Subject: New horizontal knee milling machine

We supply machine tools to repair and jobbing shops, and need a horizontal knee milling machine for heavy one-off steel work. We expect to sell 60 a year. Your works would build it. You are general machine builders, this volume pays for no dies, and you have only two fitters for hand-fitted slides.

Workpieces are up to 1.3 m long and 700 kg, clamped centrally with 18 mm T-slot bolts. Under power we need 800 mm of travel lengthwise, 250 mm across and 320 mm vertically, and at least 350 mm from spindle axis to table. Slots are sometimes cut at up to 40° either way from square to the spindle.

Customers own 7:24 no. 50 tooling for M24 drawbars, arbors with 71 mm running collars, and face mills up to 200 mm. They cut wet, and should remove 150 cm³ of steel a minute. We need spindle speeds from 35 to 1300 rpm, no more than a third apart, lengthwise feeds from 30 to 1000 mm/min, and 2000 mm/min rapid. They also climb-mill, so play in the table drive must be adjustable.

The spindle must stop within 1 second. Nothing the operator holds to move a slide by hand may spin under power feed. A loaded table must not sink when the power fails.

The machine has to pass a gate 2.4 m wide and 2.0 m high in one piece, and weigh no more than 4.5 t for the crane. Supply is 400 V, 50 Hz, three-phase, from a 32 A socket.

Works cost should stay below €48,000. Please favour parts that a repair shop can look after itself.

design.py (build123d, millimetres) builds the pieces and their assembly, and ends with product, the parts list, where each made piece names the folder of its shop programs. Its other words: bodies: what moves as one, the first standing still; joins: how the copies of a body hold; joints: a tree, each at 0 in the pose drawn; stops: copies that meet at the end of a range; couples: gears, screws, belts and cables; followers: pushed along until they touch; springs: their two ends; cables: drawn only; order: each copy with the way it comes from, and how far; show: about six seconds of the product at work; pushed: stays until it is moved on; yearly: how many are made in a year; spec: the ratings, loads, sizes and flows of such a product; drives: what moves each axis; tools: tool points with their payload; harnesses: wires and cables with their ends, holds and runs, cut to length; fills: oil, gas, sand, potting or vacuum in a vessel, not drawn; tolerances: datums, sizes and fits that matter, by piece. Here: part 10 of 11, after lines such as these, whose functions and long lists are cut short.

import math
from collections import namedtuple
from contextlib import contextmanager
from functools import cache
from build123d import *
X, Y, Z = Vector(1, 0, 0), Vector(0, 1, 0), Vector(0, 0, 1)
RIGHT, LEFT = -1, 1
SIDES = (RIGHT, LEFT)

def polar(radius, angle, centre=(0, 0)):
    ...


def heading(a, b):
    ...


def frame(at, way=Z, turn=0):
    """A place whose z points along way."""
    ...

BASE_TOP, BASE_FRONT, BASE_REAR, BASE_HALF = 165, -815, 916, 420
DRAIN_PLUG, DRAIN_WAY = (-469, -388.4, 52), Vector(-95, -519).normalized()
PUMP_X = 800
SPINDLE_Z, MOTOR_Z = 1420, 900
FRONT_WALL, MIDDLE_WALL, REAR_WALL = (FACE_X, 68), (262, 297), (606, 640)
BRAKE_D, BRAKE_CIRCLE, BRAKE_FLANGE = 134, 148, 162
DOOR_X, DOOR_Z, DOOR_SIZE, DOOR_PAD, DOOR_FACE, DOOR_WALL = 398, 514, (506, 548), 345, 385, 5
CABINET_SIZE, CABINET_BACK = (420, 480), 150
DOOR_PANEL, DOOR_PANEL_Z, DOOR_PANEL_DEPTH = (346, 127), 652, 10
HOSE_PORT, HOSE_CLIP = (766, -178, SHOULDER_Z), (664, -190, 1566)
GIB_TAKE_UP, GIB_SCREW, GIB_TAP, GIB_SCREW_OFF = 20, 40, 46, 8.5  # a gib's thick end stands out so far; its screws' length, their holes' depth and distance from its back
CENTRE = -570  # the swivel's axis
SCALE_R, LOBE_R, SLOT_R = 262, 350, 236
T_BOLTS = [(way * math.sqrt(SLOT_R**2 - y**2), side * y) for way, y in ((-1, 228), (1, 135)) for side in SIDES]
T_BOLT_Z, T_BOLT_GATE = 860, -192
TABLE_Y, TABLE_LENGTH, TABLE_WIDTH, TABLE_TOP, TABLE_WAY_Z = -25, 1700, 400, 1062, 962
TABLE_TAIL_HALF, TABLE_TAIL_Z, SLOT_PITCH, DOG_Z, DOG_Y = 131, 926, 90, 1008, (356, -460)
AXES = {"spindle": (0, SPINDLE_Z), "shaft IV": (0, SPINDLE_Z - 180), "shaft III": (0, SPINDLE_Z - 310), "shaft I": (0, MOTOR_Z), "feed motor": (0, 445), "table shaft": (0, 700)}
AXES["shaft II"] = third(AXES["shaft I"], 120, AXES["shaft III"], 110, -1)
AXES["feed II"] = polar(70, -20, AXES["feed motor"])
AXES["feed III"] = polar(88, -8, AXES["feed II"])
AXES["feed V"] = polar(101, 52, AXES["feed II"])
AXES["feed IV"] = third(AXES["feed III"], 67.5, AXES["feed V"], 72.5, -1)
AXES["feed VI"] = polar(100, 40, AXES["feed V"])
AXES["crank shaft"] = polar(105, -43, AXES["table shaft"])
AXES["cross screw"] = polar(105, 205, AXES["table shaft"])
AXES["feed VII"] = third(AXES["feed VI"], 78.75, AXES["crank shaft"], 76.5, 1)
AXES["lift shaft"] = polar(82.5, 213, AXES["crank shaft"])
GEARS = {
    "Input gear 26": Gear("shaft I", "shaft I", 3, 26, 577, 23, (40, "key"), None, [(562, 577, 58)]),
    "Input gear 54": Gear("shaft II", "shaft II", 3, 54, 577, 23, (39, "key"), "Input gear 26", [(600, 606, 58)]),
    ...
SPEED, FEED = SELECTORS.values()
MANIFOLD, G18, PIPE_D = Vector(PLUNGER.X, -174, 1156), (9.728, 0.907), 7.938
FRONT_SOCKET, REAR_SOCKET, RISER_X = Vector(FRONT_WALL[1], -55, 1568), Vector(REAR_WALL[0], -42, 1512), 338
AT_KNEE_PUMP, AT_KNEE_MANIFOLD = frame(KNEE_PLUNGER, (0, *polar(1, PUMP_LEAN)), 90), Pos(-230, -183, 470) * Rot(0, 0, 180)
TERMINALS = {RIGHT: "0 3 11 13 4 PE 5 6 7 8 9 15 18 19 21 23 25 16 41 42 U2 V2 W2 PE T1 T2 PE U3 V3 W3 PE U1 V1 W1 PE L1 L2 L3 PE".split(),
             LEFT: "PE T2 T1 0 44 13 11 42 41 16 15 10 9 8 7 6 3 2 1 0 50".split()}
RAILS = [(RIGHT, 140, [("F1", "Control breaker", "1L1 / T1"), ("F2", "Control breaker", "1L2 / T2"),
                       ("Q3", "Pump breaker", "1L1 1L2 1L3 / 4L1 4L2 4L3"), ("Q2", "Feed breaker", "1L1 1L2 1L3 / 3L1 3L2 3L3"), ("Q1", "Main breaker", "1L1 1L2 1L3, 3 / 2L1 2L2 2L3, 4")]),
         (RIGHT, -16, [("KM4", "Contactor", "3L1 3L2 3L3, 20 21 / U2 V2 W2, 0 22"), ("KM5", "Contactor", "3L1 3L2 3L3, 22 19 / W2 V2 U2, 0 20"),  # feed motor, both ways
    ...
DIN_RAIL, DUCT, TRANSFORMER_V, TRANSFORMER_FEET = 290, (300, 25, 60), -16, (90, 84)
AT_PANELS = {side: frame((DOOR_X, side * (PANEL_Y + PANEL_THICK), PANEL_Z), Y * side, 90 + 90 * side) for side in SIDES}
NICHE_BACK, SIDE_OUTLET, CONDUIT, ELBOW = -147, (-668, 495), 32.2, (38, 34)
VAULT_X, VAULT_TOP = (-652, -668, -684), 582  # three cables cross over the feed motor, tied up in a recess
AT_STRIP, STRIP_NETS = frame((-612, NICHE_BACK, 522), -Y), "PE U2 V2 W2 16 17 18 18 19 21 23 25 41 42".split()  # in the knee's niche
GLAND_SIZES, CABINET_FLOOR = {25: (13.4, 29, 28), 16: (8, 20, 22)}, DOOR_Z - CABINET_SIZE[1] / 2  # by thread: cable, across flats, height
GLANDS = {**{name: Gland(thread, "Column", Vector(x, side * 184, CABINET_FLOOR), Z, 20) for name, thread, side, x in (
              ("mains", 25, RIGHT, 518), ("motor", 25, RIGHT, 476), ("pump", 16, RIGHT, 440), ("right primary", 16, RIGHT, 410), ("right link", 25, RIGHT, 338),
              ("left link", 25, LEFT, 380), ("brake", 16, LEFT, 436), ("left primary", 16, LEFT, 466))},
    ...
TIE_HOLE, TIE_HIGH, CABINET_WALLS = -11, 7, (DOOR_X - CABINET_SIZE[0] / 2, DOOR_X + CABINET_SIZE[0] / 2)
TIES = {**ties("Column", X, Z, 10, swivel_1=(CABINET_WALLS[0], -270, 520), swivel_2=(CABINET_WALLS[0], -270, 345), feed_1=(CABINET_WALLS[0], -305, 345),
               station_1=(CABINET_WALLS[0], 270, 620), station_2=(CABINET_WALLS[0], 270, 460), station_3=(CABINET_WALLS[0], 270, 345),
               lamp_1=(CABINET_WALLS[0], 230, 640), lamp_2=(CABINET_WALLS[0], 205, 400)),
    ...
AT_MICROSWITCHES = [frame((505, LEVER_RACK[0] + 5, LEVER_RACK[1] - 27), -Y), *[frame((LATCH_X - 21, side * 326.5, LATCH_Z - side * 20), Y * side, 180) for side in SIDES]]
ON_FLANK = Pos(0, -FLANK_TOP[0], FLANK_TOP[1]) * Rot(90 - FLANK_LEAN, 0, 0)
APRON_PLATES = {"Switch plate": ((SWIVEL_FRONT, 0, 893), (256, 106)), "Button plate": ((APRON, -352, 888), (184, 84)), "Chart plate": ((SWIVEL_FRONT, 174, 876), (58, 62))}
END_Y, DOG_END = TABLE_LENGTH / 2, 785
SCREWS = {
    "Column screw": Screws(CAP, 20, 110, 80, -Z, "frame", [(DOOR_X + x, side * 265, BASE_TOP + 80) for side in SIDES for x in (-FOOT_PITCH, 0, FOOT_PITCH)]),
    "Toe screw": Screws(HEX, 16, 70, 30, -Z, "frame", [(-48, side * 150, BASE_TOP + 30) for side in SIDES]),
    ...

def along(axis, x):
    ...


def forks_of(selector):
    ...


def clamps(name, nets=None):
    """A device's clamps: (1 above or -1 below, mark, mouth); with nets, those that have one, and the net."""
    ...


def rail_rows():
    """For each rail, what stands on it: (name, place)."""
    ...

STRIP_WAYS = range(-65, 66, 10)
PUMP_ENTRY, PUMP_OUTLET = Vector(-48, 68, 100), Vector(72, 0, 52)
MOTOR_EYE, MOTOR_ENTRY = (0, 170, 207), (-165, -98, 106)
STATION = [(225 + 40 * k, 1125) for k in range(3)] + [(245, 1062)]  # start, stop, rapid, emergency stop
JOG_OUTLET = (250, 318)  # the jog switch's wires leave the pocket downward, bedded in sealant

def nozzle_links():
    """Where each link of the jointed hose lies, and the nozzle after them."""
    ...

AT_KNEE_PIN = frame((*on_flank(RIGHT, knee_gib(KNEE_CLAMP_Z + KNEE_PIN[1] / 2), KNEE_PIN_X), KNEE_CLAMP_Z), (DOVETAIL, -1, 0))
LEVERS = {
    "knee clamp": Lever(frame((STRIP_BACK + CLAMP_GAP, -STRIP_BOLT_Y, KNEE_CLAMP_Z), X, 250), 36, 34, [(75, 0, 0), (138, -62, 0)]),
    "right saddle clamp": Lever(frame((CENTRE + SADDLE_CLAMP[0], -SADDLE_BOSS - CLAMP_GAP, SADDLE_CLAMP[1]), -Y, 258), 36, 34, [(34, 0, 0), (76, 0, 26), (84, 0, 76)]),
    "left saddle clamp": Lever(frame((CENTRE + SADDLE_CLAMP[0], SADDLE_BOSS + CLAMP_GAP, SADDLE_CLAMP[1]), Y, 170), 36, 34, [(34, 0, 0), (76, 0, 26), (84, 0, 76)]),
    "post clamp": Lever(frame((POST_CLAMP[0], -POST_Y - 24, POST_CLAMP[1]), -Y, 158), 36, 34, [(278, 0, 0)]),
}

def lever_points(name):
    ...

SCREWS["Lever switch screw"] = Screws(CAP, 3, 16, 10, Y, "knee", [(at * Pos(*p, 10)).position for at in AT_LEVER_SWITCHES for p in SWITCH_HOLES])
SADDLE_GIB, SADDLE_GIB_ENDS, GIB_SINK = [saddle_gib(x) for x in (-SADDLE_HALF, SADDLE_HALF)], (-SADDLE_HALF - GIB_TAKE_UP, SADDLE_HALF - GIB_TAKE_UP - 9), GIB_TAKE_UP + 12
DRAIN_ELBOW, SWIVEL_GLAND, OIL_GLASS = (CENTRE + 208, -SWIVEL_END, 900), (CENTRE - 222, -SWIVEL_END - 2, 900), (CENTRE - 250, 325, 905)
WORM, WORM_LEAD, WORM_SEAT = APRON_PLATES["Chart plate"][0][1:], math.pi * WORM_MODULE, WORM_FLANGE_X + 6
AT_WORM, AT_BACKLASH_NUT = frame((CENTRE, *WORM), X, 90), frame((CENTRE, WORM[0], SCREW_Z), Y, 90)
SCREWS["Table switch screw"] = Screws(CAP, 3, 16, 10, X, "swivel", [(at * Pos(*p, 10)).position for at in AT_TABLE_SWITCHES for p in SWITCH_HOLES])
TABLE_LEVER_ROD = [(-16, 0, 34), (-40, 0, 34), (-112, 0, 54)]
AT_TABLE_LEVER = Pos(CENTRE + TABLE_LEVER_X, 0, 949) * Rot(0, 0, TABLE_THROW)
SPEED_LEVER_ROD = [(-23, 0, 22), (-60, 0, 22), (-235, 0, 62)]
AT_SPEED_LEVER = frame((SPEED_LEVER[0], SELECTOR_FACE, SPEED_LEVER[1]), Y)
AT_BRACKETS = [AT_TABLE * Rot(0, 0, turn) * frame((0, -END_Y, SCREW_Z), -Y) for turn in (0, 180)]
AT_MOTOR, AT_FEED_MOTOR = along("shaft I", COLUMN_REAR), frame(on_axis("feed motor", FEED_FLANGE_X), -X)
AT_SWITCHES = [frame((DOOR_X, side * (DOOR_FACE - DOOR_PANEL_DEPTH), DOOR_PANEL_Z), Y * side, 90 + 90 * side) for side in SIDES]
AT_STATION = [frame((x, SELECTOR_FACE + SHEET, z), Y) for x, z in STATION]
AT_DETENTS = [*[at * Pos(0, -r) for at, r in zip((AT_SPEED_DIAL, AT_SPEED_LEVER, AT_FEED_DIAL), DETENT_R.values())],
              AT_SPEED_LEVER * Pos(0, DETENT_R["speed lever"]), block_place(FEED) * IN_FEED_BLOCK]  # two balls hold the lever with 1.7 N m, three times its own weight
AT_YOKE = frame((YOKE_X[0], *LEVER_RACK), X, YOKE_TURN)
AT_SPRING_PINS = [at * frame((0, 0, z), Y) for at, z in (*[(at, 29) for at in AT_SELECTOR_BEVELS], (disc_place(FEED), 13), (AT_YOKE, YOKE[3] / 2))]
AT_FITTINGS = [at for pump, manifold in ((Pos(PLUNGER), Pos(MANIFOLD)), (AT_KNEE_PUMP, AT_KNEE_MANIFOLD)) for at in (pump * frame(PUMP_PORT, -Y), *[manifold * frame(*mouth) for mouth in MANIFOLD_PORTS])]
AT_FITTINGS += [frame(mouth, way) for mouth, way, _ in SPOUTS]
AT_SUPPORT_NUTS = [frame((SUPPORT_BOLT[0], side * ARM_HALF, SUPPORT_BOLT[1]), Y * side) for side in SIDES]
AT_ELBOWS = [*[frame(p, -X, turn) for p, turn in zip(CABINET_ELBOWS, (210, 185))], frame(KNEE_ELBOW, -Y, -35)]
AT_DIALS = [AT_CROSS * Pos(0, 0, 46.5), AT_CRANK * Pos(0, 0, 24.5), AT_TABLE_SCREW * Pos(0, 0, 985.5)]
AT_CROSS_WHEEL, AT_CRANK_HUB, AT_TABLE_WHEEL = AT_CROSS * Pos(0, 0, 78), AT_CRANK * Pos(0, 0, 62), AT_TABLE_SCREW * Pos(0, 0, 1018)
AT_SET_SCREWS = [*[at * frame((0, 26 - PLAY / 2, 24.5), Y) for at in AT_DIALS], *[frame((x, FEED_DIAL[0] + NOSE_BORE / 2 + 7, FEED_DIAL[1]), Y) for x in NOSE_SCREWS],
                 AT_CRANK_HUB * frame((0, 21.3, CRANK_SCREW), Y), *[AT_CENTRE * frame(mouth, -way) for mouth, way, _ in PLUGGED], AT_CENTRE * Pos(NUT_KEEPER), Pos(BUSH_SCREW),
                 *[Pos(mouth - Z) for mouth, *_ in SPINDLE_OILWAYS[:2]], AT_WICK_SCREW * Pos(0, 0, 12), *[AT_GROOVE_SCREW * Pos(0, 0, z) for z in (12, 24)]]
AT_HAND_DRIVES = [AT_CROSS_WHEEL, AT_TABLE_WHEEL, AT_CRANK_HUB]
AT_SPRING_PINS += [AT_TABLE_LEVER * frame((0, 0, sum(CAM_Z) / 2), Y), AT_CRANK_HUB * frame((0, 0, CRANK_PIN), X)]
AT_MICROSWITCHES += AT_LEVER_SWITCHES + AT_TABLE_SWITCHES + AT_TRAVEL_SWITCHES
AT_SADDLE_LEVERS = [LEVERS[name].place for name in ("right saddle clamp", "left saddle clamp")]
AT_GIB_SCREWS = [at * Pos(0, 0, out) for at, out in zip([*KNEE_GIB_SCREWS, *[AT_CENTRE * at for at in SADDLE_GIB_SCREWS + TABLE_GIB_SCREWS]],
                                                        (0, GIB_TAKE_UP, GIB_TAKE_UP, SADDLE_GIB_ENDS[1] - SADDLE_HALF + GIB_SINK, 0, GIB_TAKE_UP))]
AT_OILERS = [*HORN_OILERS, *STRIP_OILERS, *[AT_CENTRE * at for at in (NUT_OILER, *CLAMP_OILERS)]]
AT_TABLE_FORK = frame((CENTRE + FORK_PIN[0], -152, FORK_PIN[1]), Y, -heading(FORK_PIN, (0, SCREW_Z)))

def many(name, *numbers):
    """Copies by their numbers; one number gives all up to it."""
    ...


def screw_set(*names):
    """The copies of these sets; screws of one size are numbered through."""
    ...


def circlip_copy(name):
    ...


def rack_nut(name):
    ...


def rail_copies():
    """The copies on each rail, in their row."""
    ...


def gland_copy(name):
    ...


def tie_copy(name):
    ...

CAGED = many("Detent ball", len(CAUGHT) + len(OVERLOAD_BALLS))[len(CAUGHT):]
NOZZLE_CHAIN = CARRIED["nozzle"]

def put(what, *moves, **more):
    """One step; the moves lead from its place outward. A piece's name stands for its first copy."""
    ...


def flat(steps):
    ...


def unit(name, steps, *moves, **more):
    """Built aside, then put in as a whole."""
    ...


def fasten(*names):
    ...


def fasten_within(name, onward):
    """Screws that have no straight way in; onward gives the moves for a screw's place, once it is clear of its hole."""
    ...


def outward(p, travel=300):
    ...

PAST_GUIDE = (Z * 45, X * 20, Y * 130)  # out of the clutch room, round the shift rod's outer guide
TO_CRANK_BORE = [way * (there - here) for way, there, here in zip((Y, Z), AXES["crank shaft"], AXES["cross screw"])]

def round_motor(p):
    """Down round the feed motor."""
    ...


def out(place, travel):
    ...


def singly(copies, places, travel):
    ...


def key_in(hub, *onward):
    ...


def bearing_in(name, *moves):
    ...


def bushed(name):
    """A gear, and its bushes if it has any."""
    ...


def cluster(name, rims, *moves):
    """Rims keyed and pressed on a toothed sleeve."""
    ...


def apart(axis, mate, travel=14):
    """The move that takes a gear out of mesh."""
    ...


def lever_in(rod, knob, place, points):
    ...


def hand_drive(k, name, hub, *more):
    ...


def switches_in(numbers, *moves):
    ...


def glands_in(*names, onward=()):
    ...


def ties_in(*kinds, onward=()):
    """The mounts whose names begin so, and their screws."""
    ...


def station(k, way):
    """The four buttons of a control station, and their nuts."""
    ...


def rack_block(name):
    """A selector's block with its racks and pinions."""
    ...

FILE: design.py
def panel_in(k, name, side):
    """A mounting plate, fitted out on the bench."""
    way, ducts = Y * side, range(4 * k - 3, 4 * k + 1)
    rails = [(f"DIN rail-{n + 1}", row) for n, row in enumerate(rail_copies()) if RAILS[n][0] == side]
    return unit(name + " panel", [
        put(f"Mounting plate-{k}"), put([rail for rail, _ in rails], way * 20), fasten(name + " rail screw"),
        *[put([row[n] for _, row in rails if n < len(row)], AT_PANELS[side].x_axis.direction * DIN_RAIL) for n in range(max(len(row) for _, row in rails))],
        [put("Transformer", way * 20), *fasten("Transformer screw")] if side == LEFT else [],
        put(many("Duct", *ducts), way * 120), fasten(name + " duct screw")], way * 220)


def cabinet_in(k, name, side, *tied):
    way = Y * side
    return [*glands_in(*[n for n, g in GLANDS.items() if g.at.Z == CABINET_FLOOR and g.at.Y * side > 0], onward=[way * 220]), *fasten(name + " earth screw"), *panel_in(k, name, side),
            *switches_in([k + 1], way * 40), *fasten(name + " panel screw", name + " switch screw"), *ties_in(*tied, onward=[way * 160])]


def door_in(k, name, side):
    way = Y * side
    return [put(many("Duct lid", *range(4 * k - 3, 4 * k + 1)), way * 200), put(f"Door gasket-{k}", way * 20), put(many("Hinge eye", 2 * k - 1, 2 * k), way * 30), *unit(name + " door", [
        put(name + " door"), put(many("Hinge eye", 2 * k + 3, 2 * k + 4), X * 25), put([f"Latch case-{k}", f"Latch lever-{k}"], way * 70), put(f"Latch tongue-{k}", -way * 20),
        fasten(name + " tongue screw"), put([f"Cam switch-{k}", f"Cam switch knob-{k}"], way * 70), put(f"Cam switch nut-{k}", -way * 60), fasten(name + " door earth screw"), put(f"Stop nut M5-{k + 3}", -way * 20),
        put(f"Name plate-{k + 2}", way * 20), ties_in(name.lower() + " door")], (13, side * 0.1, 0), way * 100, turn={"at": [DOOR_X - CABINET_SIZE[0] / 2, side * DOOR_PAD, 0], "axis": [0, 0, side], "angle": 2.2}),
        put(many("Hinge pin", 2 * k - 1, 2 * k), Z * 70)]


SPEED_SELECTOR = [
    put("Selector housing"), put("Selector gasket", -Y * 220), glands_in("selector"), ties_in("jog", onward=[-Y * 240]), unit("speed racks", rack_block("Speed"), -Y * 250), fasten("Rack block screw"),
    put(many("Detent spring", 1, 2, 4), Y * 30), put(many("Detent ball", 1, 2, 4), Y * 20), put(["Speed dial", "Speed lever hub"], Y * 110),
    put("Selector bevel-1", -Y * 24, -Z * 90, -Y * 200), put("Spring pin-1", out(AT_SPRING_PINS[0], 70), -Y * 200), put("Selector bevel-2", -Y * 9, -Z * 90, -Y * 200),
    unit("speed disc", [put("Speed disc"), put("Disc yoke", -AT_YOKE.x_axis.direction * 40)], X * 90, -Y * 300), put("Lever rack", -X * 320), put("Spring pin-4", AT_YOKE.y_axis.direction * 200),
    put("Lever pinion", -Y * 200), put("Selector circlip-2", -Y * 200), lever_in("Speed lever rod", 5, AT_SPEED_LEVER, SPEED_LEVER_ROD),
    put(["Microswitch-1", "Switch plunger-1"], -Y * 200), fasten("Jog switch screw"),
    put("Selector shaft", X * 290), put("Spring pin-2", -Z * 58, -Y * 200), put("Selector circlip", -X * 20, -Z * 70, -Y * 200),
    *[[put(name, -X * back, -Y * 250), put(rack_nut(name), -X * clear, -Y * 250)] for name, back, clear in (("Range fork", 73, 60), ("Second fork", 40, 30), ("First fork", 40, 30))],
    put(many("Selector rail", 3), X * 420), unit("column buttons", [put("Station plate"), station(1, Y)], Y * 60), fasten("Station screw"),
]

SPINDLE_TRAIN = [
    put("Front oil pipe", X * 5.5, -Z * 340, Y * 185, X * 160, Y * 300, turn={"at": list(FRONT_SOCKET), "axis": [1, 0, 0], "angle": 55}),
    put("Rear oil pipe", -X * 6, -Y * 55, -Z * 300, Y * 440, Z * 31, Y * 200),
    unit("manifold", [put("Oil manifold"), singly(many("Pipe fitting", 2, 3, 4, 5), AT_FITTINGS[1:], 20)], -Z * 14, -Y * 20, X * 100, -Y * 250, aside={"Rear oil pipe-1": [13, 0, 0]}), fasten("Manifold screw"),
    put("Glass pipe", Z * 39, Y * 131, -Z * 272, Y * 500),
    bearing_in("spindle thrust", -X * 450), put(circlip_copy("spindle thrust"), -X * 400),
    put("Spindle gear 57", -Z * 328, X * 111.5, Y * 500),
    put("Spindle gear 39", -Z * 328, X * 22.5, Y * 450),
    put("Spindle nut", X * 30, -Z * 250, -Y * 450),
    unit("spindle", [put("Spindle"), bearing_in("spindle front", X * 760), key_in("Spindle gear 57"), key_in("Spindle gear 39"), put(many("Drive key", 2), -X * 30), fasten("Drive key screw")], -X * 860),
    bearing_in("spindle rear", X * 60), unit("rear cap", [put("Rear cap"), put("Tail seal", -X * 20)], X * 40), unit("spindle cap", [put("Spindle cap"), put("Nose seal", X * 40)], -X * 130),
    fasten("Rear cap screw", "Spindle cap screw"),
    put("Range cluster 81", -X * 6.5, -Z * 140, Y * 480),
    put("Range cluster 15", -X * 300),
    put("Delivery pipe", -Z * 12, Y * 560),
    unit("plunger pump", [put(["Plunger pump", "Pump plunger"]), put("Pipe fitting-1", -Y * 20)], Y * 70, Z * 90, Y * 300), fasten("Plunger pump screw"),
    *[bearing_in(name, X * 550) for name in ("IV middle", "III front", "II front", "I front")],
    cluster("second cluster", ["Second cluster 47", "Second cluster 37"], -Z * 110, Y * 450),
    unit("shaft IV", [put("Shaft IV"), bearing_in("IV front", X * 640)], -X * 660),
    bearing_in("IV rear", X * 220), put(circlip_copy("IV rear"), X * 200),
    put("Brake stator", X * 60, Z * 170, Y * 420), fasten_within("Brake screw", lambda p: [X * 40, Z * 170, Y * 480]), put("Brake rotor", X * 40, Z * 170, Y * 420),
    put("Input gear 54", -X * 80, Z * 20, Y * 400),
    unit("first cluster", [put("First cluster 16"), key_in("First cluster 22"), put("First cluster 22", X * 200), key_in("First cluster 19"), put("First cluster 19", X * 200)], Y * 360),
    put("Fixed gear 36", -Y * 150, -X * 90, -Y * 300),
    put("Fixed gear 28", -Y * 150, -X * 60, -Y * 300),
    put("Fixed gear 18", apart("shaft III", "shaft IV", 11), -Y * 420),
    put("Fixed gear 33", apart("shaft III", "shaft II", 11), -Y * 420),
    put("Fixed gear 39", Y * 430),
    unit("shaft III", [put("Shaft III"), bearing_in("III rear", -X * 380)], X * 550), put(circlip_copy("III rear"), X * 200),
    unit("shaft II", [put("Shaft II"), bearing_in("II rear", X * 50), key_in("Input gear 54")], X * 600), put(circlip_copy("II rear"), X * 200),
    key_in("Pump eccentric", Y * 320), put("Pump eccentric", -X * 20, Y * 350),
    unit("shaft I", [put("Shaft I"), key_in("Input gear 26"), put("Input gear 26", -X * 340), key_in("Brake rotor"), bearing_in("I rear", X * 100)], X * 550),
    put(circlip_copy("I rear"), X * 200), put([*many("Input seal", 2), *many("End cap", 2)], X * 200), put(many("Plug M16", 6, 7, 8), X * 200), key_in("Coupling half", X * 200), put("Coupling half", X * 200),
    put(many("Dowel 12", 3), X * 200), put(many("Coupling bush", 3), X * 200),
    put(["Large bore plug", "Small bore plug"], -X * 40), put(many("Set screw", 12, 13), Z * 50),
]

FEED_BOX = [
    put("Feed housing"), glands_in("clutches"), put(many("Clutch brush", 2), -Y * 280),
    put("Fourth fork", -Y * 250), put("Back gear fork", -Y * 250), put("Long feed rail", X * 440),
    *[bearing_in(f"feed {name} rear", -X * 30, -Y * 150) for name in ("III", "IV", "V", "VI")],
    *[put(name, (0, -200, -10)) for name in ("Feed gear 24", "Feed driver 18", "Feed gear 21", "Feed gear 27", "Feed gear 18", "Feed gear 36")],
    bearing_in("feed VI front", -X * 30, -Y * 150), put(circlip_copy("feed VI front"), -X * 20, -Y * 150), unit("rapid gear", bushed("Rapid gear 43"), -X * 34, -Y * 150),
    put("Clutch cup-1", X * 14, Z * 4, -Y * 200), put(["Rapid clutch", "Rapid clutch plates"], X * 20, Z * 4, -Y * 200),
    unit("feed clutch", [bushed("Wide gear 40"), put("Clutch cup-2", -X * 20), put("Feed clutch", -X * 20)], -Y * 200),
    put("Clutch spacer", -Y * 200), put("Feed shaft VI", -X * 460),
    cluster("fourth cluster", ["Feed cluster 40", "Feed cluster 34"], (0, *polar(150, 164))),
    unit("sliding gear", [bushed("Sliding gear 40"), put("Clutch pinion 13", X * 20)], (0, *polar(150, 210))),
    unit("feed V", [put("Feed shaft V"), key_in("Clutch pinion 13")], -X * 450), bearing_in("feed V front", -X * 60),
    cluster("back gear", ["Back gear 45"], apart("feed IV", "feed V", 8), -Z * 55, -Y * 220),
    put("Feed shaft IV", -X * 450), bearing_in("feed IV front", -X * 60),
    unit("third fork", [put("Third fork"), cluster("third cluster", ["Feed cluster 36", "Feed cluster 27"], -Y * 80)], apart("feed III", "feed IV", 8), -Y * 260), put("Short feed rail", -X * 230),
    put("Feed shaft III", -X * 230), bearing_in("feed III front", -X * 60), put(many("Circlip 47", 3), -X * 60), key_in("Knee eccentric", X * 24, -Y * 200), put("Knee eccentric", X * 22, -Y * 200),
    unit("rapid idler", bushed("Rapid idler 57"), -X * 60), put("Idler circlip", -X * 30),
    unit("reduction", [bushed("Reduction gear 24"), key_in("Reduction gear 44"), put("Reduction gear 44", X * 40), put("Feed stud", -X * 70)], -X * 70),
    key_in("Reduction gear 64"), put("Reduction gear 64", -X * 40), key_in("Output gear 28", -X * 19, -Y * 250), put("Output gear 28", -X * 19.5, -Y * 120),
    unit("feed racks", [*rack_block("Feed"), put("Detent spring-5", out(AT_DETENTS[4], 90)), put("Detent ball-5", out(AT_DETENTS[4], 75))], -X * 600),
    *[put(rack_nut(name), X * on, -Z * down, -Y * 300) for name, on, down in zip(forks_of(FEED), (44, 196, 14), (58, 111, 100))],
    unit("feed dial", [put("Nose cover"), put("Detent spring-3", -X * 30), put("Detent ball-3", -X * 20),
                       unit("feed stem", [put("Feed dial"), put("Feed stem", X * 200), put("Feather pin", Y * 20)], -X * 260), put("Dial circlip", X * 220),
                       put("Feed disc", X * 140), put("Spring pin-3", Z * 70), put("Feed knob", -X * 25)], -X * 240, aside={"Detent ball-5": list(out(AT_DETENTS[4], -1.4))}), put(many("Set screw", 4, 5), Y * 20), put("Feed gasket", -Y * 200),
]

KNEE_UNIT = [
    put("Knee"), put("Dowel 40", X * 60), put("Plug M16-5", -Z * 20), singly(many("Ball oiler", 2), AT_OILERS, 15), put(circlip_copy("feed VII front"), -X * 50, Y * 130),
    *[put(circlip_copy(name), X * 60, -Z * 60, Y * 300) for name in ("feed VII rear", "lift front", "lift rear", "crank rear")], put(many("Small bore plug", 2, 3), X * 130),
    put("Pipe fitting-11", X * 12, -Z * 70, Y * 150), put("Pipe fitting-12", X * 125, -Z * 8, -Y * 150), put("Pipe fitting-13", -Y * 12, -Z * 20, -Y * 200),
    put("Lift bevel 44", Y * 320),
    unit("lifting screw", [put("Lifting screw"), key_in("Lift bevel 44"), bearing_in("lift thrust", Z * 100)], -Z * 350), put("Lock nut M30-3", Z * 20, -Y * 280),
    bearing_in("lift front", -X * 20, Z * 80, -Y * 280), put("Lift bevel 22", Z * 80, -Y * 290),
    unit("lift shaft", [put("Lift shaft"), key_in("Lift bevel 22"), bearing_in("lift rear", X * 50), key_in("Lift gear 33"), put("Lift gear 33", X * 40)], X * 100, -Z * 60, Y * 300),
    bearing_in("feed VII front", -X * 40, Y * 130),
    unit("nut bracket", [put("Nut bracket"), put("Ball oiler-5", -Y * 15), put("Cross nut", -X * 90), fasten("Cross nut screw")], -Y * 150, -Z * 10, -Y * 130),
    put("Sliding bevel 18", -X * 55, Z * 140), put("Bevel circlip", X * 20, Z * 120),
    bearing_in("table shaft rear", -X * 40, -Z * 160, Y * 280), bearing_in("table shaft middle", -X * 170), bearing_in("cross rear", -X * 170), bearing_in("crank middle", -X * 170),
    *[unit(name.lower(), bushed(name), -X * 45, Vector(0, 70, 630) - Vector(0, *AXES[GEARS[name].axis]), (10, 60, -36), Y * 170) for name in ("Cross clutch gear 33", "Table gear 37", "Lift clutch gear 33")],
    put("Shift spring-1", Y * 300), unit("rocker", [put("Rocker"), put(many("Dowel 12", 12, 13), Z * 50)], Z * 27, Y * 235, -Z * 27, Y * 125), put("Dowel 12-11", -Z * 220),
    unit("feed VII", [put("Feed shaft VII"), bearing_in("feed VII rear", X * 50), key_in("Output gear 35")], X * 260, Y * 10, -Z * 60, Y * 140), put("Output gear 35", X * 40, -Z * 60, Y * 140),
    unit("knee pinion", bushed("Knee pinion 18"), -X * 66, *PAST_GUIDE), unit("ball cage", [put("Ball cage"), put(CAGED, X * 20)], -X * 42, *PAST_GUIDE),
    *[put(copy, -X * 34, *PAST_GUIDE) for copy in ("Pressure ring", *many("Disc spring", 4), "Overload nut")], put("Jaw clutch-1", Z * 6, -X * 8, *TO_CRANK_BORE, -X * 23, -Z * 6, -X * 90), put("Jaw clutch-2", Z * 6, -X * 31, -Z * 6, -X * 90),
    unit("table shaft", [put("Table shaft"), key_in("Table gear 37"), bearing_in("table shaft front", -X * 30)], -X * 830), put("Small bore plug-4", X * 30), put("Shaft cover", -X * 20), fasten("Shaft cover screw"),
    unit("cross screw", [put("Cross screw"), bearing_in("cross front", -X * 160), bearing_in("cross thrust", X * 700)], -X * 720), unit("cross flange", [put("Cross flange"), put("Shaft seal-1", X * 20)], -X * 130), fasten("Cross flange screw"),
    unit("crank shaft", [put("Crank shaft"), bearing_in("crank front", -X * 160)], -X * 620), unit("crank flange", [put("Crank flange"), put("Shaft seal-2", X * 20)], -X * 140), fasten("Crank flange screw"),
    bearing_in("crank rear", X * 50, -Z * 60, Y * 200), key_in("Lift gear 22", X * 40, -Z * 60, Y * 200), put("Lift gear 22", X * 40, -Z * 60, Y * 200),
    ties_in("oil 1", "oil 2", onward=[Z * 4, -Y * 120]), ties_in("oil 3", "oil 4", onward=[-X * 10 - Z * 40, Y * 380]),
    unit("knee manifold", [put("Oil manifold-2"), singly(many("Pipe fitting", 7, 8, 9, 10), AT_FITTINGS[6:], 20)], Y * 450), fasten("Knee manifold screw"),
    unit("knee pump", [put(["Plunger pump-2", "Pump plunger-2"]), put("Pipe fitting-6", X * 20)], -X * 5, Z * 90, Y * 280), fasten_within("Knee pump screw", lambda p: [out(AT_KNEE_PUMP, 250)]),
    unit("feed box", FEED_BOX, Y * 240),
    ties_in("lever", "vault", onward=[-Z * 280]), glands_in("lever", onward=[-Z * 150]),
    unit("feed motor", [put(["Feed motor housing", "Feed motor shaft"]), put("Shaft seal-3", X * 70), put("Feed pinion 26", X * 50)], -X * 66, -Z * 28, -X * 330), fasten("Feed housing screw"), fasten_within("Feed motor bolt", round_motor),
    unit("shift rod", [put("Shift cam"), put("Shift rod", -Y * 20)], Y * 230),
    unit("lever housing", [put("Lever housing"), switches_in((4, 5), -Y * 60), fasten("Lever switch screw")], Y * 30), fasten("Lever housing screw"), put("Cross lever", Y * 80), put("Lever gland", Y * 200), put("Spring pin-7", Y * 40), put("Ball knob-7", Y * 20),
    put("Filler gasket", -Y * 20), put("Filler plate", -Y * 20), fasten_within("Knee earth screw", lambda p: [Z * 20, -Y * 100]), put("Terminal strip", -Y * 100), switches_in([8], -Z * 20), switches_in([9], Y * 130), ties_in("limit"),
    fasten("Filler plate screw", "Terminal strip screw", "Knee switch screw", "Saddle switch screw"),
    put(["Filler cap", "Name plate-2", "Conduit elbow-3"], -Y * 20), put(["Large sight glass-2", "Large pane-2"], -Y * 20),
    put(["Post clamp", "Post guide"], -Z * 30), fasten("Post clamp screw"),
    *[unit(f"post {k}", [put(f"Post foot-{k}"), put(f"Post-{k}", Z * 40)], -Z * 420) for k in (1, 2)],
    unit("pedestal", [put("Pedestal"), put("Lift nut", Z * 90), fasten("Lift nut screw")], -Z * 420),
]

SWIVEL_UNIT = [
    put("Swivel"), put("Bevel bush", Y * 55, Z * 120), put("Table bevel 18", Y * 58, Z * 120),
    unit("table clutch", [put("Fork pin"), put("Shift spring-2", Y * 120), put("Table fork", Y * 90), put("Table clutch", AT_TABLE_FORK.x_axis.direction * 40)], -Y * 28, Z * 100),
    put("Table nut", -Y * 62, Z * 100), put("Backlash nut", Y * 66, Z * 100), put("Backlash worm", -X * 15 * WORM_LEAD, -X * 230, lead=WORM_LEAD, at=list(AT_WORM.position)), put("Worm flange", -X * 40),
    fasten("Table nut screw", "Worm flange screw", "Swivel earth screw"), singly(many("Set screw", 7, 8, 9, 10), AT_SET_SCREWS[6:10], 20),
    put("Bell crank", -X * 30, Y * 12, -X * 170), put("Dowel 12-14", -Z * 90), switches_in((6, 7), -X * 60), fasten("Table switch screw"),
    unit("table cam", [put("Table cam"), put("Dowel 12-15", -Z * 30)], -X * 6 - Y * 3, -X * 80), put("Table lever post", Z * 60), put("Trip pin", Z * 10), put("Spring pin-5", -out(AT_SPRING_PINS[4], 28), -X * 60),
    lever_in("Table lever rod", 6, AT_TABLE_LEVER, TABLE_LEVER_ROD),
    put(["Conduit gland", "Drain elbow"], -Y * 20), put(["Oil pump", "Oil pump crank"], Y * 80), put(["Oil valve", "Plug M16-3"], -Z * 20), put(["Small sight glass-2", "Small pane-2"], -X * 20),
]

T_BOLT_ENTRY = math.degrees(math.asin(T_BOLT_GATE / SLOT_R))
ORDER = flat([
    put("Base"), put(["Plug M30-1", "Name plate-5"], DRAIN_WAY * 20), put("Chip tray", Z * 30), fasten("Tray screw"), put("Strainer", Z * 30),
    put(many("Levelling screw", 4), Z * 170), put(many("Washer M16", 4), Z * 50), put(many("Nut M16", 4), Z * 50),
    put("Coolant pump", Z * 130), fasten("Pump screw"), put("Hose tail-2", Z * 120), put("Hose clamp-2", Z * 120), put(many("Dowel 12", 16, 17), Z * 30),
    put("Column", Z * 200), fasten_within("Column screw", lambda p: [Z * 30, outward(p)]), fasten("Toe screw"), put(many("Travel cam", 2), -X * 30), fasten("Column cam screw"),
    put(many("Conduit elbow", 2), -X * 14, -Y * 60), glands_in("lamp", "station", onward=[Y * 80]), glands_in("gear room", onward=[X * 180]),
    ties_in("brake 1", onward=[X * 60, Z * 230, -Y * 250]), ties_in("brake 2", onward=[Y * 50, X * 180]), ties_in("brake 3", onward=[-Y * 60 - Z * 160, X * 280]), ties_in("brake 4", onward=[Z * 70 - Y * 60, X * 400]), ties_in("motor"),
    cabinet_in(1, "Right", RIGHT, "swivel", "feed", "right jamb"), cabinet_in(2, "Left", LEFT, "station", "lamp", "left jamb"),
    *SPINDLE_TRAIN,
    unit("selector", SPEED_SELECTOR, Y * 60, -Z * 34, Y * 330),
    unit("side cover", [put("Side cover"), put("Cover gasket", Y * 20), put(["Plug M30-2", "Name plate-1"], -Y * 20)], -Y * 30), fasten("Selector screw", "Cover screw"),
    put(["Large sight glass-1", "Large pane-1"], -Y * 20), put("Plug M16-4", Y * 20), put(["Lifting plate", "Rating plate"], out(ON_FLANK, 20)), fasten("Plate screw"),
    unit("main motor", [put(["Main motor housing", "Main motor shaft"]), put("Coupling half-2", -X * 80), put(many("Dowel 12", 4, 5, 6), -X * 30), put(many("Coupling bush", 4, 5, 6), -X * 30)], X * 160),
    fasten_within("Motor bolt", lambda p: [(0, 2 * p.Y, 2 * (p.Z - MOTOR_Z))]),
    unit("knee", KNEE_UNIT, Z * 130, -X * 700), fasten_within("Pedestal screw", lambda p: [Z * 25, outward(p, 500)]), fasten_within("Post foot screw", lambda p: [Z * 15, -X * 300]),
    unit("left strip", [put("Left knee strip"), put("Ball oiler-4", X * 15), fasten("Left strip bolt")], X * 22, Y * 120),
    unit("right strip", [put("Right knee strip"), put("Ball oiler-3", X * 15), fasten("Right strip bolt"), put("Knee clamp screw", X * 85), put("Knee clamp pin", -out(AT_KNEE_PIN, 30))], X * 22, -Y * 120),
    put("Knee gib", Z * 700), singly(many("Gib screw", 2), AT_GIB_SCREWS, GIB_SCREW + 2), put(many("Knee felt", 2), Z * 20), put(many("Knee wiper", 2), Z * 20), fasten("Knee wiper screw"),
    lever_in("Knee clamp rod", 1, LEVERS["knee clamp"].place, lever_points("knee clamp")),
    put("Clamp screw-3", -Y * 55), lever_in("Post lever rod", 4, LEVERS["post clamp"].place, lever_points("post clamp")),
    unit("hood", [put("Motor hood"), put("Hood plate", -X * 10), fasten("Hood plate screw")], -X * 60, Y * 450), fasten("Hood screw"),
    unit("saddle", [put("Saddle"), put("Centre bush", Z * 80), unit("centre shaft", [put("Centre shaft"), key_in("Centre bevel 18"), put("Centre bevel 18", Z * 50)], Z * 130),
                    put("Way cover", -Z * 70), key_in("Centre bevel 16"), put("Centre bevel 16", -Z * 70)], Z * 80),
    put("Saddle gib", -X * 540), singly(many("Gib screw", 3, 4), AT_GIB_SCREWS[2:], GIB_SCREW + GIB_SINK), unit("left keeper", [put("Left keeper"), put(many("Travel cam", 3, 4), -Z * 20), fasten("Keeper cam screw")], Y * 350), put(many("Right keeper", 2), -Y * 350),
    fasten("Nut bracket screw", "Left keeper screw", "Front keeper screw", "Rear keeper screw"), put(many("Dowel 12", 18, 19, 20, 21), -Z * 45),
    put("Saddle felt", -X * 40), put("Saddle felt-2", X * 20), put("Upright wiper", X * 20), fasten("Upright wiper screw"), put(many("Ball oiler", 6, 7), Z * 15),
    *[put([f"{name} wiper-{k}" for name in ("Middle", "Left", "Right")], X * way * 20) for k, way in zip((1, 2), SIDES)], fasten("Front wiper screw", "Rear wiper screw"),
    singly(many("Saddle clamp pin", 2), AT_SADDLE_LEVERS, 160), singly(many("Clamp screw", 2), AT_SADDLE_LEVERS, 60),
    *[lever_in(f"Saddle clamp rod-{k}", k + 1, AT_SADDLE_LEVERS[k - 1], lever_points("right saddle clamp")) for k in (1, 2)],
    *[put(f"T-bolt-{k}", X * 150, turn={"at": [CENTRE, 0, 0], "axis": [0, 0, 1], "angle": (T_BOLT_ENTRY - heading((0, 0), T_BOLTS[k - 1]) + 180) % 360 - 180}) for k in (2, 1, 4, 3)],
    unit("swivel", SWIVEL_UNIT, Z * 80),
    put(many("Front swivel screw", 2), -X * 200), put(many("Rear swivel screw", 2), X * 70),
    unit("table", [put("Table"), *[put(f"T-nut-{k + 1}", Y * (TABLE_Y + math.copysign(DOG_END, y) - y), -X * 40) for k, y in enumerate(DOG_Y)],
                   put(many("Trip dog", 2), -X * 20), fasten("Dog screw", "Slot stop screw")], Y * 1400),
    put("Table gib", Y * 1000), singly(many("Gib screw", 5, 6), AT_GIB_SCREWS[4:], GIB_SCREW + 2), put(many("Table clamp screw", 2), -X * 120), put(many("Table clamp lever", 2), -X * 20),
    put("Table screw", Y * 1800), singly(many("End bracket", 2), AT_BRACKETS, 250), put(many("Dowel 12", 7, 8), -Y * 50), put(many("Dowel 12", 9, 10), Y * 50),
    fasten("Right bracket screw", "Left bracket screw"), bearing_in("table right", -Y * 50), bearing_in("table left", Y * 210), singly(many("Lock nut M30", 2), AT_BRACKETS, 200),
    put("Screw dome", -Y * 30), put("Screw nose", Y * 200), fasten("Dome screw", "Nose screw"),
    singly(["Screw dial-1", "Lift dial", "Screw dial-2"], AT_DIALS, 110), *[put(f"Set screw-{k + 1}", at.y_axis.direction * 18) for k, at in enumerate(AT_DIALS)],
    hand_drive(1, "cross wheel", "Cross handwheel"), hand_drive(2, "table wheel", "Table handwheel"), hand_drive(3, "crank", "Crank hub", put("Crank arm", -X * 50), put("Spring pin-6", out(AT_SPRING_PINS[5], 40))),
    singly(many("Wheel cap", 2), (AT_CROSS_WHEEL, AT_TABLE_WHEEL), 20), fasten("Cross screw end screw", "Table wheel screw"),
    put("Set screw-6", out(AT_SET_SCREWS[5], 20)), singly(many("Handle", 3), AT_HAND_DRIVES, 20),
    put(many("Clamp pad", 2), -Y * 100), put(many("Clamp stud", 2), Y * 350), put(many("Washer M16", 5, 6), Y * 30), put(many("Nut M16", 5, 6), Y * 30),
    unit("overarm", [put("Overarm"), put("Overarm rack", -Z * 20), fasten("Rack screw")], X * 1300), put("Overarm pinion", Y * 180), put("Pinion bush", Y * 170), put("Set screw-11", Z * 20),
    unit("support", [put("Arbor support"), put("Support bush", -X * 110), put("Support nut", X * 20), put("Wick", Z * 190), singly(many("Set screw", 14, 15, 16), AT_SET_SCREWS[13:], 40), put("Support stud", Y * 300), singly(many("Washer M16", 7, 8), AT_SUPPORT_NUTS, 30),
                     singly(many("Nut M16", 7, 8), AT_SUPPORT_NUTS, 30), put("Plug M16-1", -Y * 20), put("Plug M16-2", Y * 20), put(["Small sight glass-1", "Small pane-1"], X * 20)], -X * 120),
    unit("buttons", [put("Button plate"), station(2, -X)], -X * 60), put(["Switch plate", "Chart plate"], -X * 20), fasten(*[name + " screw" for name in APRON_PLATES]),
    put("Wiring gasket", -Y * 20), put("Wiring plate", -Y * 20), fasten("Wiring plate screw"), door_in(1, "Right", RIGHT), door_in(2, "Left", LEFT),
    put(["Lamp foot", "Lamp arm", "Lamp glass"], Y * 40), put("Lamp switch", Y * 20), fasten("Lamp screw", "Switch box screw"),
    unit("coolant outlet", [put("Coolant block"), put("Hose tail", X * 20), put(["Coolant tap", "Coolant tap handle"], -X * 20), put(["Hose stem", "Hose link-1"], -X * 20),
                            singly(NOZZLE_CHAIN[1:], nozzle_links()[1:], 30)], -Y * 40),
    put("Hose clamp-1", X * 20, -Y * 40), put("Hose clip", -Y * 40), fasten("Block screw", "Clip screw"), put("Rear cowl", X * 520), fasten("Cowl screw"), put("Eye bolt", Z * 25),
])


def coil(copy, seat, pushed, place, sizes):
    return {"copy": copy, "from": [seat, list(place.position)], "to": [pushed, list((place * Pos(0, 0, sizes[2])).position)]}


# ---------------------------------------------------------------- wiring
# Mains, 400 V, three phases, 32 A: L1 to L3, the main switch on the right door, 1L1 to 1L3, a breaker and contactors for each motor, and T1 and T2 to the transformer.
# Control, 24 V AC: 1, left door switch, 2, emergency stop on the column, 3, Q1, 4, right door switch, 5, emergency stop on the swivel, 6. From 6:
#   both stop buttons (7, 8) and either start button give 9: KA1 holds it, and the coolant pump runs;
#   KA1 or the jog switch gives 10, and the reversing switch on the left door 11 or 13 to the main motor's contactors, each through the other's break contact;
#   either rapid button gives 15 to KA2; KA1 or KA2 gives 16, the two travel switches 17 and 18, and the switches of either feed lever 19 or 21 to the feed motor's contactors.
#   Each lever's make contacts are fed through both break contacts of the other (the cross lever's give 26 and 23, the table lever's 27 and 25): with both thrown, the feed motor stops.
# 24 V DC: 40 feeds the feed clutch (41) or, with KA2, the rapid clutch (42), which return through the frame; the brake (44) has it from the drop of KA1 until KT runs out.
# Lamp, 24 V AC: 50, its switch, 51.
def phases(pattern):
    return [pattern.replace("#", k) for k in ("123" if "L" in pattern else "UVW")]


# By net: mm2, colour, amps
GAUGES = {net: gauge for nets, gauge in (
    (phases("L#") + phases("1L#"), (6, "black", 28.5)), (phases("2L#") + phases("#1"), (6, "black", 21.5)), (phases("3L#") + phases("#2"), (1.5, "black", 6.6)),
    (phases("4L#") + phases("#3"), (1.5, "black", 0.3)), (["T1", "T2"], (1.5, "black", 0.7)), (["24", "0"], (1, "red", 4.5)), (["50", "51"], (0.75, "red", 2.3)),
    ("40 41 42 43 44".split(), (0.75, "blue", 1.7))) for net in nets}
CONTROL_GAUGE = (0.75, "red", 1.5)
End = namedtuple("End", "entry nets")
LANES, SPINE = (209, 62, -94), 163  # on a mounting plate, the wires run along three lanes and two upright ducts


def end(on, way, landings, by="ferrule", **more):
    """Where wires land on a copy, and the way they leave it: (mark, mouth, net) for each."""
    mouths = [Vector(mouth) for _, mouth, _ in landings]
    entry = {"on": on, "by": by, "at": list(sum(mouths, Vector()) / len(mouths)), "out": list(Vector(way).normalized()), "pins": {mark: list(mouth) for mark, mouth, _ in landings}}
    return End({**entry, **more}, {net: mark for mark, _, net in landings})


def in_row(on, place, nets, pitch=0, by="ferrule", **more):
    """Landings side by side along a place's x; the wires leave along its z."""
    nets = nets.split()
    return end(on, out(place, 1), [(str(k + 1), (place * Pos(pitch * (k - (len(nets) - 1) / 2), 0)).position, net) for k, net in enumerate(nets)], by, **more)


def loose(by, at, way, nets, body="frame"):
    """The end of a jacket, or an open end."""
    return End({"by": by, "at": list(at), "along" if by == "strip" else "out": list(Vector(way).normalized()), "body": body}, {net: str(k + 1) for k, net in enumerate(nets.split())})


def mounted(side):
    """What stands on a cabinet's rails: (rail's height, mark, name, nets, copy, place)."""
    return [(v, *device, copy, place) for (cabinet, v, devices), copies, row in zip(RAILS, rail_copies(), rail_rows()) if cabinet == side
            for device, copy, (_, place) in zip(devices, copies[1:], row[1:])]


def terminals(side, clamp, nets, first=1, **more):
    """The like clamps of a cabinet's terminals for these nets, counted from the first on."""
    row = [(f"X{k + 1}", net) for k, net in enumerate(TERMINALS[side])][first - 1:]
    chosen = dict(next(entry for entry in row if entry[1] == net) for net in nets.split())
    found = [(copy, Z * up, (tag, (place * Pos(mouth)).position, chosen[tag]))
             for _, tag, name, _, copy, place in mounted(side) if tag in chosen for up, mark, mouth, _ in clamps(name) if mark == clamp]
    return end(*found[len(found) // 2][:2], [landing for *_, landing in found], **more)


def strip(way, nets, first=0):
    """Ways of the knee's terminal strip, on its rear (1) or front side."""
    ways = [STRIP_NETS.index(net, first) for net in nets.split()]
    return end("Terminal strip-1", X * way, [(str(k + 1), (AT_STRIP * Pos(way * 10, STRIP_WAYS[k], 8)).position, STRIP_NETS[k]) for k in ways])


def switch(k, toward, nets):
    """A microswitch's tabs, in the end that looks that way: one contact's two, or the make contact's and then the break contact's."""
    way = math.copysign(1, AT_MICROSWITCHES[k - 1].x_axis.direction.dot(toward))
    return in_row(f"Microswitch-{k}", AT_MICROSWITCHES[k - 1] * frame((way * 14, 0, 5), X * way), nets, 3.6, "solder")


def button(copy, place, nets):
    return in_row(copy, place * frame((0, 0, -50), -Z, 90), nets, 9)


def earth(name, way):
    s = SCREWS[name + " earth screw"]
    return end(*screw_set(name + " earth screw"), way, [("1", Vector(s.places[0]) + s.way * DOOR_WALL * ("door" in name), "PE")], "ring M5", row=list(s.way if "door" in name else -s.way))


def hold(at, way, **by):
    return {**by, "at": list(at), "along": list(Vector(way).normalized())}


HOLDS = {**{name: hold((tie.place * Pos(0, 0, TIE_HIGH + tie.d / 2)).position, tie.place.x_axis.direction, tie=tie_copy(name)) for name, tie in TIES.items()},
         **{name: hold(g.at + g.way * GLAND_SIZES[g.thread][2] / 2, g.way, by=gland_copy(name)) for name, g in GLANDS.items()},
         **{f"elbow {k + 1}": hold((at * Pos(0, 4 - ELBOW[1], ELBOW[0])).position, at.y_axis.direction, by=f"Conduit elbow-{k + 1}") for k, at in enumerate(AT_ELBOWS)},
         "hose clip": hold(HOSE_CLIP, (-0.8, 0, 0.6), by="Hose clip-1"),
         "conduit gland": hold(Vector(SWIVEL_GLAND) - Y * 23, Y, by="Conduit gland-1")}


def run(*via, **more):
    """Ends and holds by name, free lengths, and points on the way."""
    return {"via": [list(step) if isinstance(step, (tuple, Vector)) else step for step in via], **more}


def dressed(*via, **more):
    """Bent by hand along its points, and cut to suit."""
    return run(*[part for step in via[:-1] for part in ([step, 0] if isinstance(step, str) else [step])], via[-1], dressed=True, **more)


def harness(name, after, ends, runs, cables=(), breakouts={}, earth_mm2=1.5, later={}):
    """Cables, each (kind, diameter, from, to), carry the nets that both their ends have. Single wires link all other landings of a net, in the order of the ends."""
    used = [step for r in runs for step in r["via"] if isinstance(step, str)]
    laid, wires, carried = [], [], set()
    for kind, d, a, b in cables:
        nets = [net for net in ends[a].nets if net in ends[b].nets]
        colours = iter(["brown", "black", "grey"] if len(nets) < 5 else ["black"] * len(nets))
        cores = [[net, ends[a].nets[net], ends[b].nets[net], *(["green-yellow"] if net == "PE" else [next(colours), GAUGES.get(net, CONTROL_GAUGE)[2]])] for net in nets]
        laid.append({"kind": kind, "d": d, "from": a, "to": b, **({"cores": cores} if cores else {})})
        carried |= {(net, a, b) for net in nets}
    for net in dict.fromkeys(net for e in ends.values() for net in e.nets):
        mm2, colour, *amps = (earth_mm2, "green-yellow") if net == "PE" else GAUGES.get(net, CONTROL_GAUGE)
        chain = [key for key, e in ends.items() if net in e.nets]
        wires += [[net, f"{a}.{ends[a].nets[net]}", f"{b}.{ends[b].nets[net]}", f"{mm2} mm2 flex {colour}", *amps] for a, b in zip(chain, chain[1:]) if (net, a, b) not in carried]
    timed = lambda entries: {key: {**entry, **({"after": later[key]} if key in later else {})} for key, entry in entries.items() if key in used}
    return {"name": name, "after": after, "ends": timed({key: e.entry for key, e in ends.items()}), "holds": timed({**HOLDS, **breakouts}), "runs": runs, "wires": wires, "cables": laid}


def lead(name, after, kind, d, a, b, *via, **more):
    """One cable or hose from a to b."""
    return harness(name, after, {"a": a, "b": b}, [run("a", *via, "b")], [(kind, d, "a", "b")], **more)


def panel_ends(side, mains):
    """Where a mounting plate's mains wires land, or its low-voltage ones."""
    ends = {}
    for _, tag, name, nets, copy, place in mounted(side):
        for up, word in ((1, "above"), (-1, "below")):
            landings = [(mark, (place * Pos(mouth)).position, net) for way, mark, mouth, net in clamps(name, nets) if way == up and net.isdigit() != mains]
            if landings and not tag.startswith("X"):
                ends[f"{tag} {word}"] = end(copy, Z * up, landings)
    if side == LEFT:
        up = -1 if mains else 1
        ends["transformer"] = in_row("Transformer-1", AT_PANELS[side] * frame((0, TRANSFORMER_V + up * 12, 111), Y * up), "PE T2 T1" if mains else "24 30 32 0", 10)
    return ends | {f"X {k + 1}": terminals(side, "a", *group) for k, group in enumerate(PANEL_TERMINALS[side, mains])}


def panel_harness(name, side, mains, door_ends={}, *door_runs):
    """Mains and low voltage each have their own upright duct, and their own depth in the lanes. Wires leave a lane by the nearest slot."""
    spine, depth = (SPINE * -side, 42) if mains else (SPINE * side, 18)
    on_panel = lambda u, v, w=depth: (AT_PANELS[side] * Pos(u, v, w)).position
    ends, slots = panel_ends(side, mains), {lane: {} for lane in LANES}
    for key, e in ends.items():
        (u, v, w), up = (AT_PANELS[side].inverse() * Pos(e.entry["at"])).position, e.entry["out"][2]
        lane, slot = min((lane for lane in LANES if (lane - v) * up > 0), key=lambda lane: abs(lane - v)), 20 * round(u / 20)
        way_out = [on_panel(slot, lane - 22 * up, high) for high in (depth, w)] if w > DUCT[2] else [on_panel(slot, lane - 13 * up)] * (lane != LANES[0])
        slots[lane].setdefault(slot, []).append([*way_out, key])
    paths, ducts, breakouts = [], {}, {"spine": hold(on_panel(spine, LANES[1] - 20), Z)}
    for k, (lane, row) in enumerate(slots.items()):
        start = ["spine", on_panel(spine, lane)] if sum(map(bool, slots.values())) > 1 else []
        for u in sorted(row, key=lambda u: abs(u - spine)):
            here = f"lane {k + 1} at {u}"
            breakouts[here] = hold(on_panel(u, lane, depth + 30 * (mains and not k)), X)
            ducts[here] = f"Duct-{k + 2 * (side + 1)}" if k else None
            paths += [[*start, here]] * bool(start) + [[here, *drop] for drop in row[u]]
            start = [here]
    for here, breakout in breakouts.items():  # where only two meet, they are one run
        halves = [via[:0:-1] if via[0] == here else via[:-1] for via in paths if here in (via[0], via[-1])]
        if len(halves) == 2:
            paths = [via for via in paths if here not in (via[0], via[-1])] + [[*halves[0], Vector(breakout["at"]), *halves[1][::-1]]]
    runs = [dressed(*via, **({"in": ducts[via[0]]} if ducts.get(via[0]) and via[-1] in ducts else {})) for via in paths]
    return harness(name, CABINETS_IN, ends | door_ends, [*runs, *door_runs], breakouts=breakouts)


def door_loop(name, side, length):
    """From the jamb, along the hinge, to the cam switch."""
    return run(name + " jamb", length, (560, side * 305, 500), name + " door 1", cover="spiral"), dressed(name + " door 1", (600, side * 360, DOOR_PANEL_Z), name + " door 2"), run(name + " door 2", 88, (458, side * 338, 640), "switch")


def cam_switch(k, side, nets):
    return in_row(f"Cam switch-{k}", frame(AT_SWITCHES[k - 1].position + Vector(18, -side * 32, 0), X), nets, 5.6)


def over_motor(k, onward):
    """From the knee's niche through its window, up to a tie over the feed motor, and down again."""
    arch = lambda angle: (VAULT_X[k - 1], *polar(118, angle, AXES["feed motor"]))
    return [(SIDE_OUTLET[0] + 11 * (2 - k), -138, 464), arch(135), f"vault {k}", onward, arch(45)]


def hose_end(on, place, reach, **more):
    return End({"on": on, "by": "fitting", "at": list((place * Pos(0, 0, reach)).position), "out": list(out(place, 1)), **more}, {})


def fitting(k):
    return hose_end(f"Pipe fitting-{k}", AT_FITTINGS[k - 1], 21)


def oil_hose(name, a, b, *via):
    return lead(name, screw_set("Knee pump screw")[-1], "black PU hose", PIPE_D, a, b, *via)


# The terminals that a panel's own wires reach, in groups: nets, and the first terminal
PANEL_TERMINALS = {(RIGHT, True): [("U2 V2 W2",), ("T1 T2",), ("U3 V3 W3",), ("U1 V1 W1",), ("L1 L2 L3",)], (RIGHT, False): [("0 3 11 13 4",), ("9 19 21",)],
                   (LEFT, True): [("PE T2 T1",)], (LEFT, False): [("0 44",), ("42 41 16 15",), ("10 9 8 6",), ("1 0 50", 19)]}
CABINETS_IN, KNEE_FITTED = tie_copy("left jamb"), screw_set("Saddle switch screw")[-1]
LINK_NETS, STATION_NETS, LEVER_NETS = "0 3 6 7 8 9 11 13 15 16 41 42", "2 3 6 7 8 9 10 15", "18 19 21 23 25"

HARNESSES = [
    panel_harness("Power wiring", RIGHT, True, {"switch": cam_switch(1, RIGHT, "L1 1L1 L2 1L2 L3 1L3")},
                  dressed("lane 3 at 100", (561, -205, 440), (561, -205, 365), (575, -270, 345), (593, -315, 370), "right jamb"), *door_loop("right", RIGHT, 290)),
    panel_harness("Coil wiring", RIGHT, False),
    panel_harness("Transformer wiring", LEFT, True),
    panel_harness("Relay wiring", LEFT, False),
    harness("Reversing switch wires", CABINETS_IN, {"x": terminals(LEFT, "c", "13 11"), "x10": terminals(LEFT, "d", "10"), "switch": cam_switch(2, LEFT, "11 10 13")},
            [dressed("x10", (392, 205, 325), "y"), dressed("x", "y"), dressed("y", (560, 290, 330), (597, 315, 370), "left jamb"), *door_loop("left", LEFT, 290)], breakouts={"y": hold((440, 215, 325), X)}),
    *[harness(name + " earth strap", CABINETS_IN, {"x": terminals(side, "c", "PE", first), "column": earth(name, -X), "door": earth(name + " door", (1, 0, 2))},
              [dressed("x", (x, side * 215, 325), (545, side * 200, 315), "column"), run("column", 490, (510, side * 210, 345), (510, side * 300, 430), (575, side * 360, 400), "door")], earth_mm2=6)
      for name, side, first, x in (("Right", RIGHT, 39, 521), ("Left", LEFT, 1, 475))],
    lead("Mains cable", CABINETS_IN, "4x6 cable", 13.4, terminals(RIGHT, "d", "L1 L2 L3 PE", 36), loose("open", (868, BASE_HALF + 25, 0), Z, "L1 L2 L3 PE"),
         67, "mains", 1050, (535, -172, 200), (650, -90, 176), (700, 55, 176), (770, 92, 176), (835, 100, 176), (868, 180, 176), (868, 385, 186), (868, 442, 140)),
    lead("Main motor cable", CABINETS_IN, "4x6 cable", 13.4, terminals(RIGHT, "d", "U1 V1 W1 PE", 32), in_row("Main motor housing-1", AT_MOTOR * frame(MOTOR_ENTRY, -Y), "U1 V1 W1 PE", 3, "screw"),
         65, "motor", 655, (485, -160, 200), (640, -75, 180), (790, -88, 225), (828, -115, 320), "motor 1", 201, "motor 2", 240, (850, -145, 680), (905, -162, 740), later={"b": "@main motor"}),
    lead("Pump cable", CABINETS_IN, "4x1.5 cable", 8, terminals(RIGHT, "d", "U3 V3 W3 PE", 28), in_row("Coolant pump-1", Pos(PUMP_X, 0, BASE_TOP) * frame(PUMP_ENTRY, -X), "U3 V3 W3 PE", 2, "screw"),
         71, "pump", 510, (446, -165, 215), (530, -30, 215), (680, 64, 258)),
    lead("Primary cable", CABINETS_IN, "3x1.5 cable", 8, terminals(RIGHT, "d", "T1 T2 PE", 25), terminals(LEFT, "d", "T1 T2 PE"), 73, "right primary", 505, (412, -160, 215), (438, 0, 195), (464, 160, 215), "left primary", 71),
    lead("Link cable", CABINETS_IN, "12x1.5 cable", 13.4, terminals(RIGHT, "d", LINK_NETS), terminals(LEFT, "d", LINK_NETS), 65, "right link", 530, (340, -155, 200), (360, 0, 180), (378, 155, 200), "left link", 71),
    lead("Brake cable", "Large bore plug-1", "2x1.5 oil-resistant cable", 8, terminals(LEFT, "c", "0 44"), in_row("Brake stator-1", along("shaft I", MIDDLE_WALL[1] + 20) * Rot(0, 0, 135) * frame((BRAKE_D / 2, 0, 0), X), "0 44", 3, "lead"),
         70, "brake", 235, (436, 175, 222), (436, 130, 222), "brake 4", 275, (500, 118, 445), "brake 3", 400, (600, 70, 660), (655, -70, 750), "brake 2", 185, (672, -98, 880), (706, -93, 925), "gear room",
         425, (560, -98, 945), (400, -122, 850), (325, -118, 845), "brake 1", 135, (312, -96, 966)),
    harness("Column station", "Selector rail-1",
            {"x": terminals(LEFT, "c", STATION_NETS), "jacket": loose("strip", (226, 358, 1012), X, STATION_NETS), "jog": switch(1, -X, "6 10"),
             **{key: button(copy, at, nets) for key, copy, at, nets in zip(("start", "stop", "rapid", "halt"), [*many("Button barrel", 3), "Stop barrel-1"], AT_STATION, ("8 9", "7 8", "6 15", "2 3"))}},
            [run("x", 135, (370, 215, 315), (325, 225, 289), "station 4", 140, (225, 250, 292), "station 3", 116, "station 2", 161, "station 1"),
             run("station 1", 205, (225, 300, 680), (205, 322, 714), "station", 385, (85, 330, 750), (95, 352, 967), "selector", 60, "jacket"),
             dressed("jacket", "y 1", "y 2", "y 3"), dressed("y 1", (*JOG_OUTLET, 1008), (*JOG_OUTLET, 962), (250, 358, 945), (258, 358, 902), "jog 2", "jog 1", (468, 355, 899), (472, 315, 897), "jog"), dressed("y 2", (245, 316, 1055), "halt"),
             *[dressed("y 3", (x, 316, 1110), key) for key, (x, _) in zip(("start", "stop", "rapid"), STATION)]],
            [("8x0.75 oil-resistant cable", 8, "x", "jacket")], {"y 1": hold((250, 352, 1012), X), "y 2": hold((275, 330, 1040), Z), "y 3": hold((265, 320, 1090), Z)},
            later=dict.fromkeys(["x", "station", *[f"station {k}" for k in (1, 2, 3, 4)]], "@selector")),
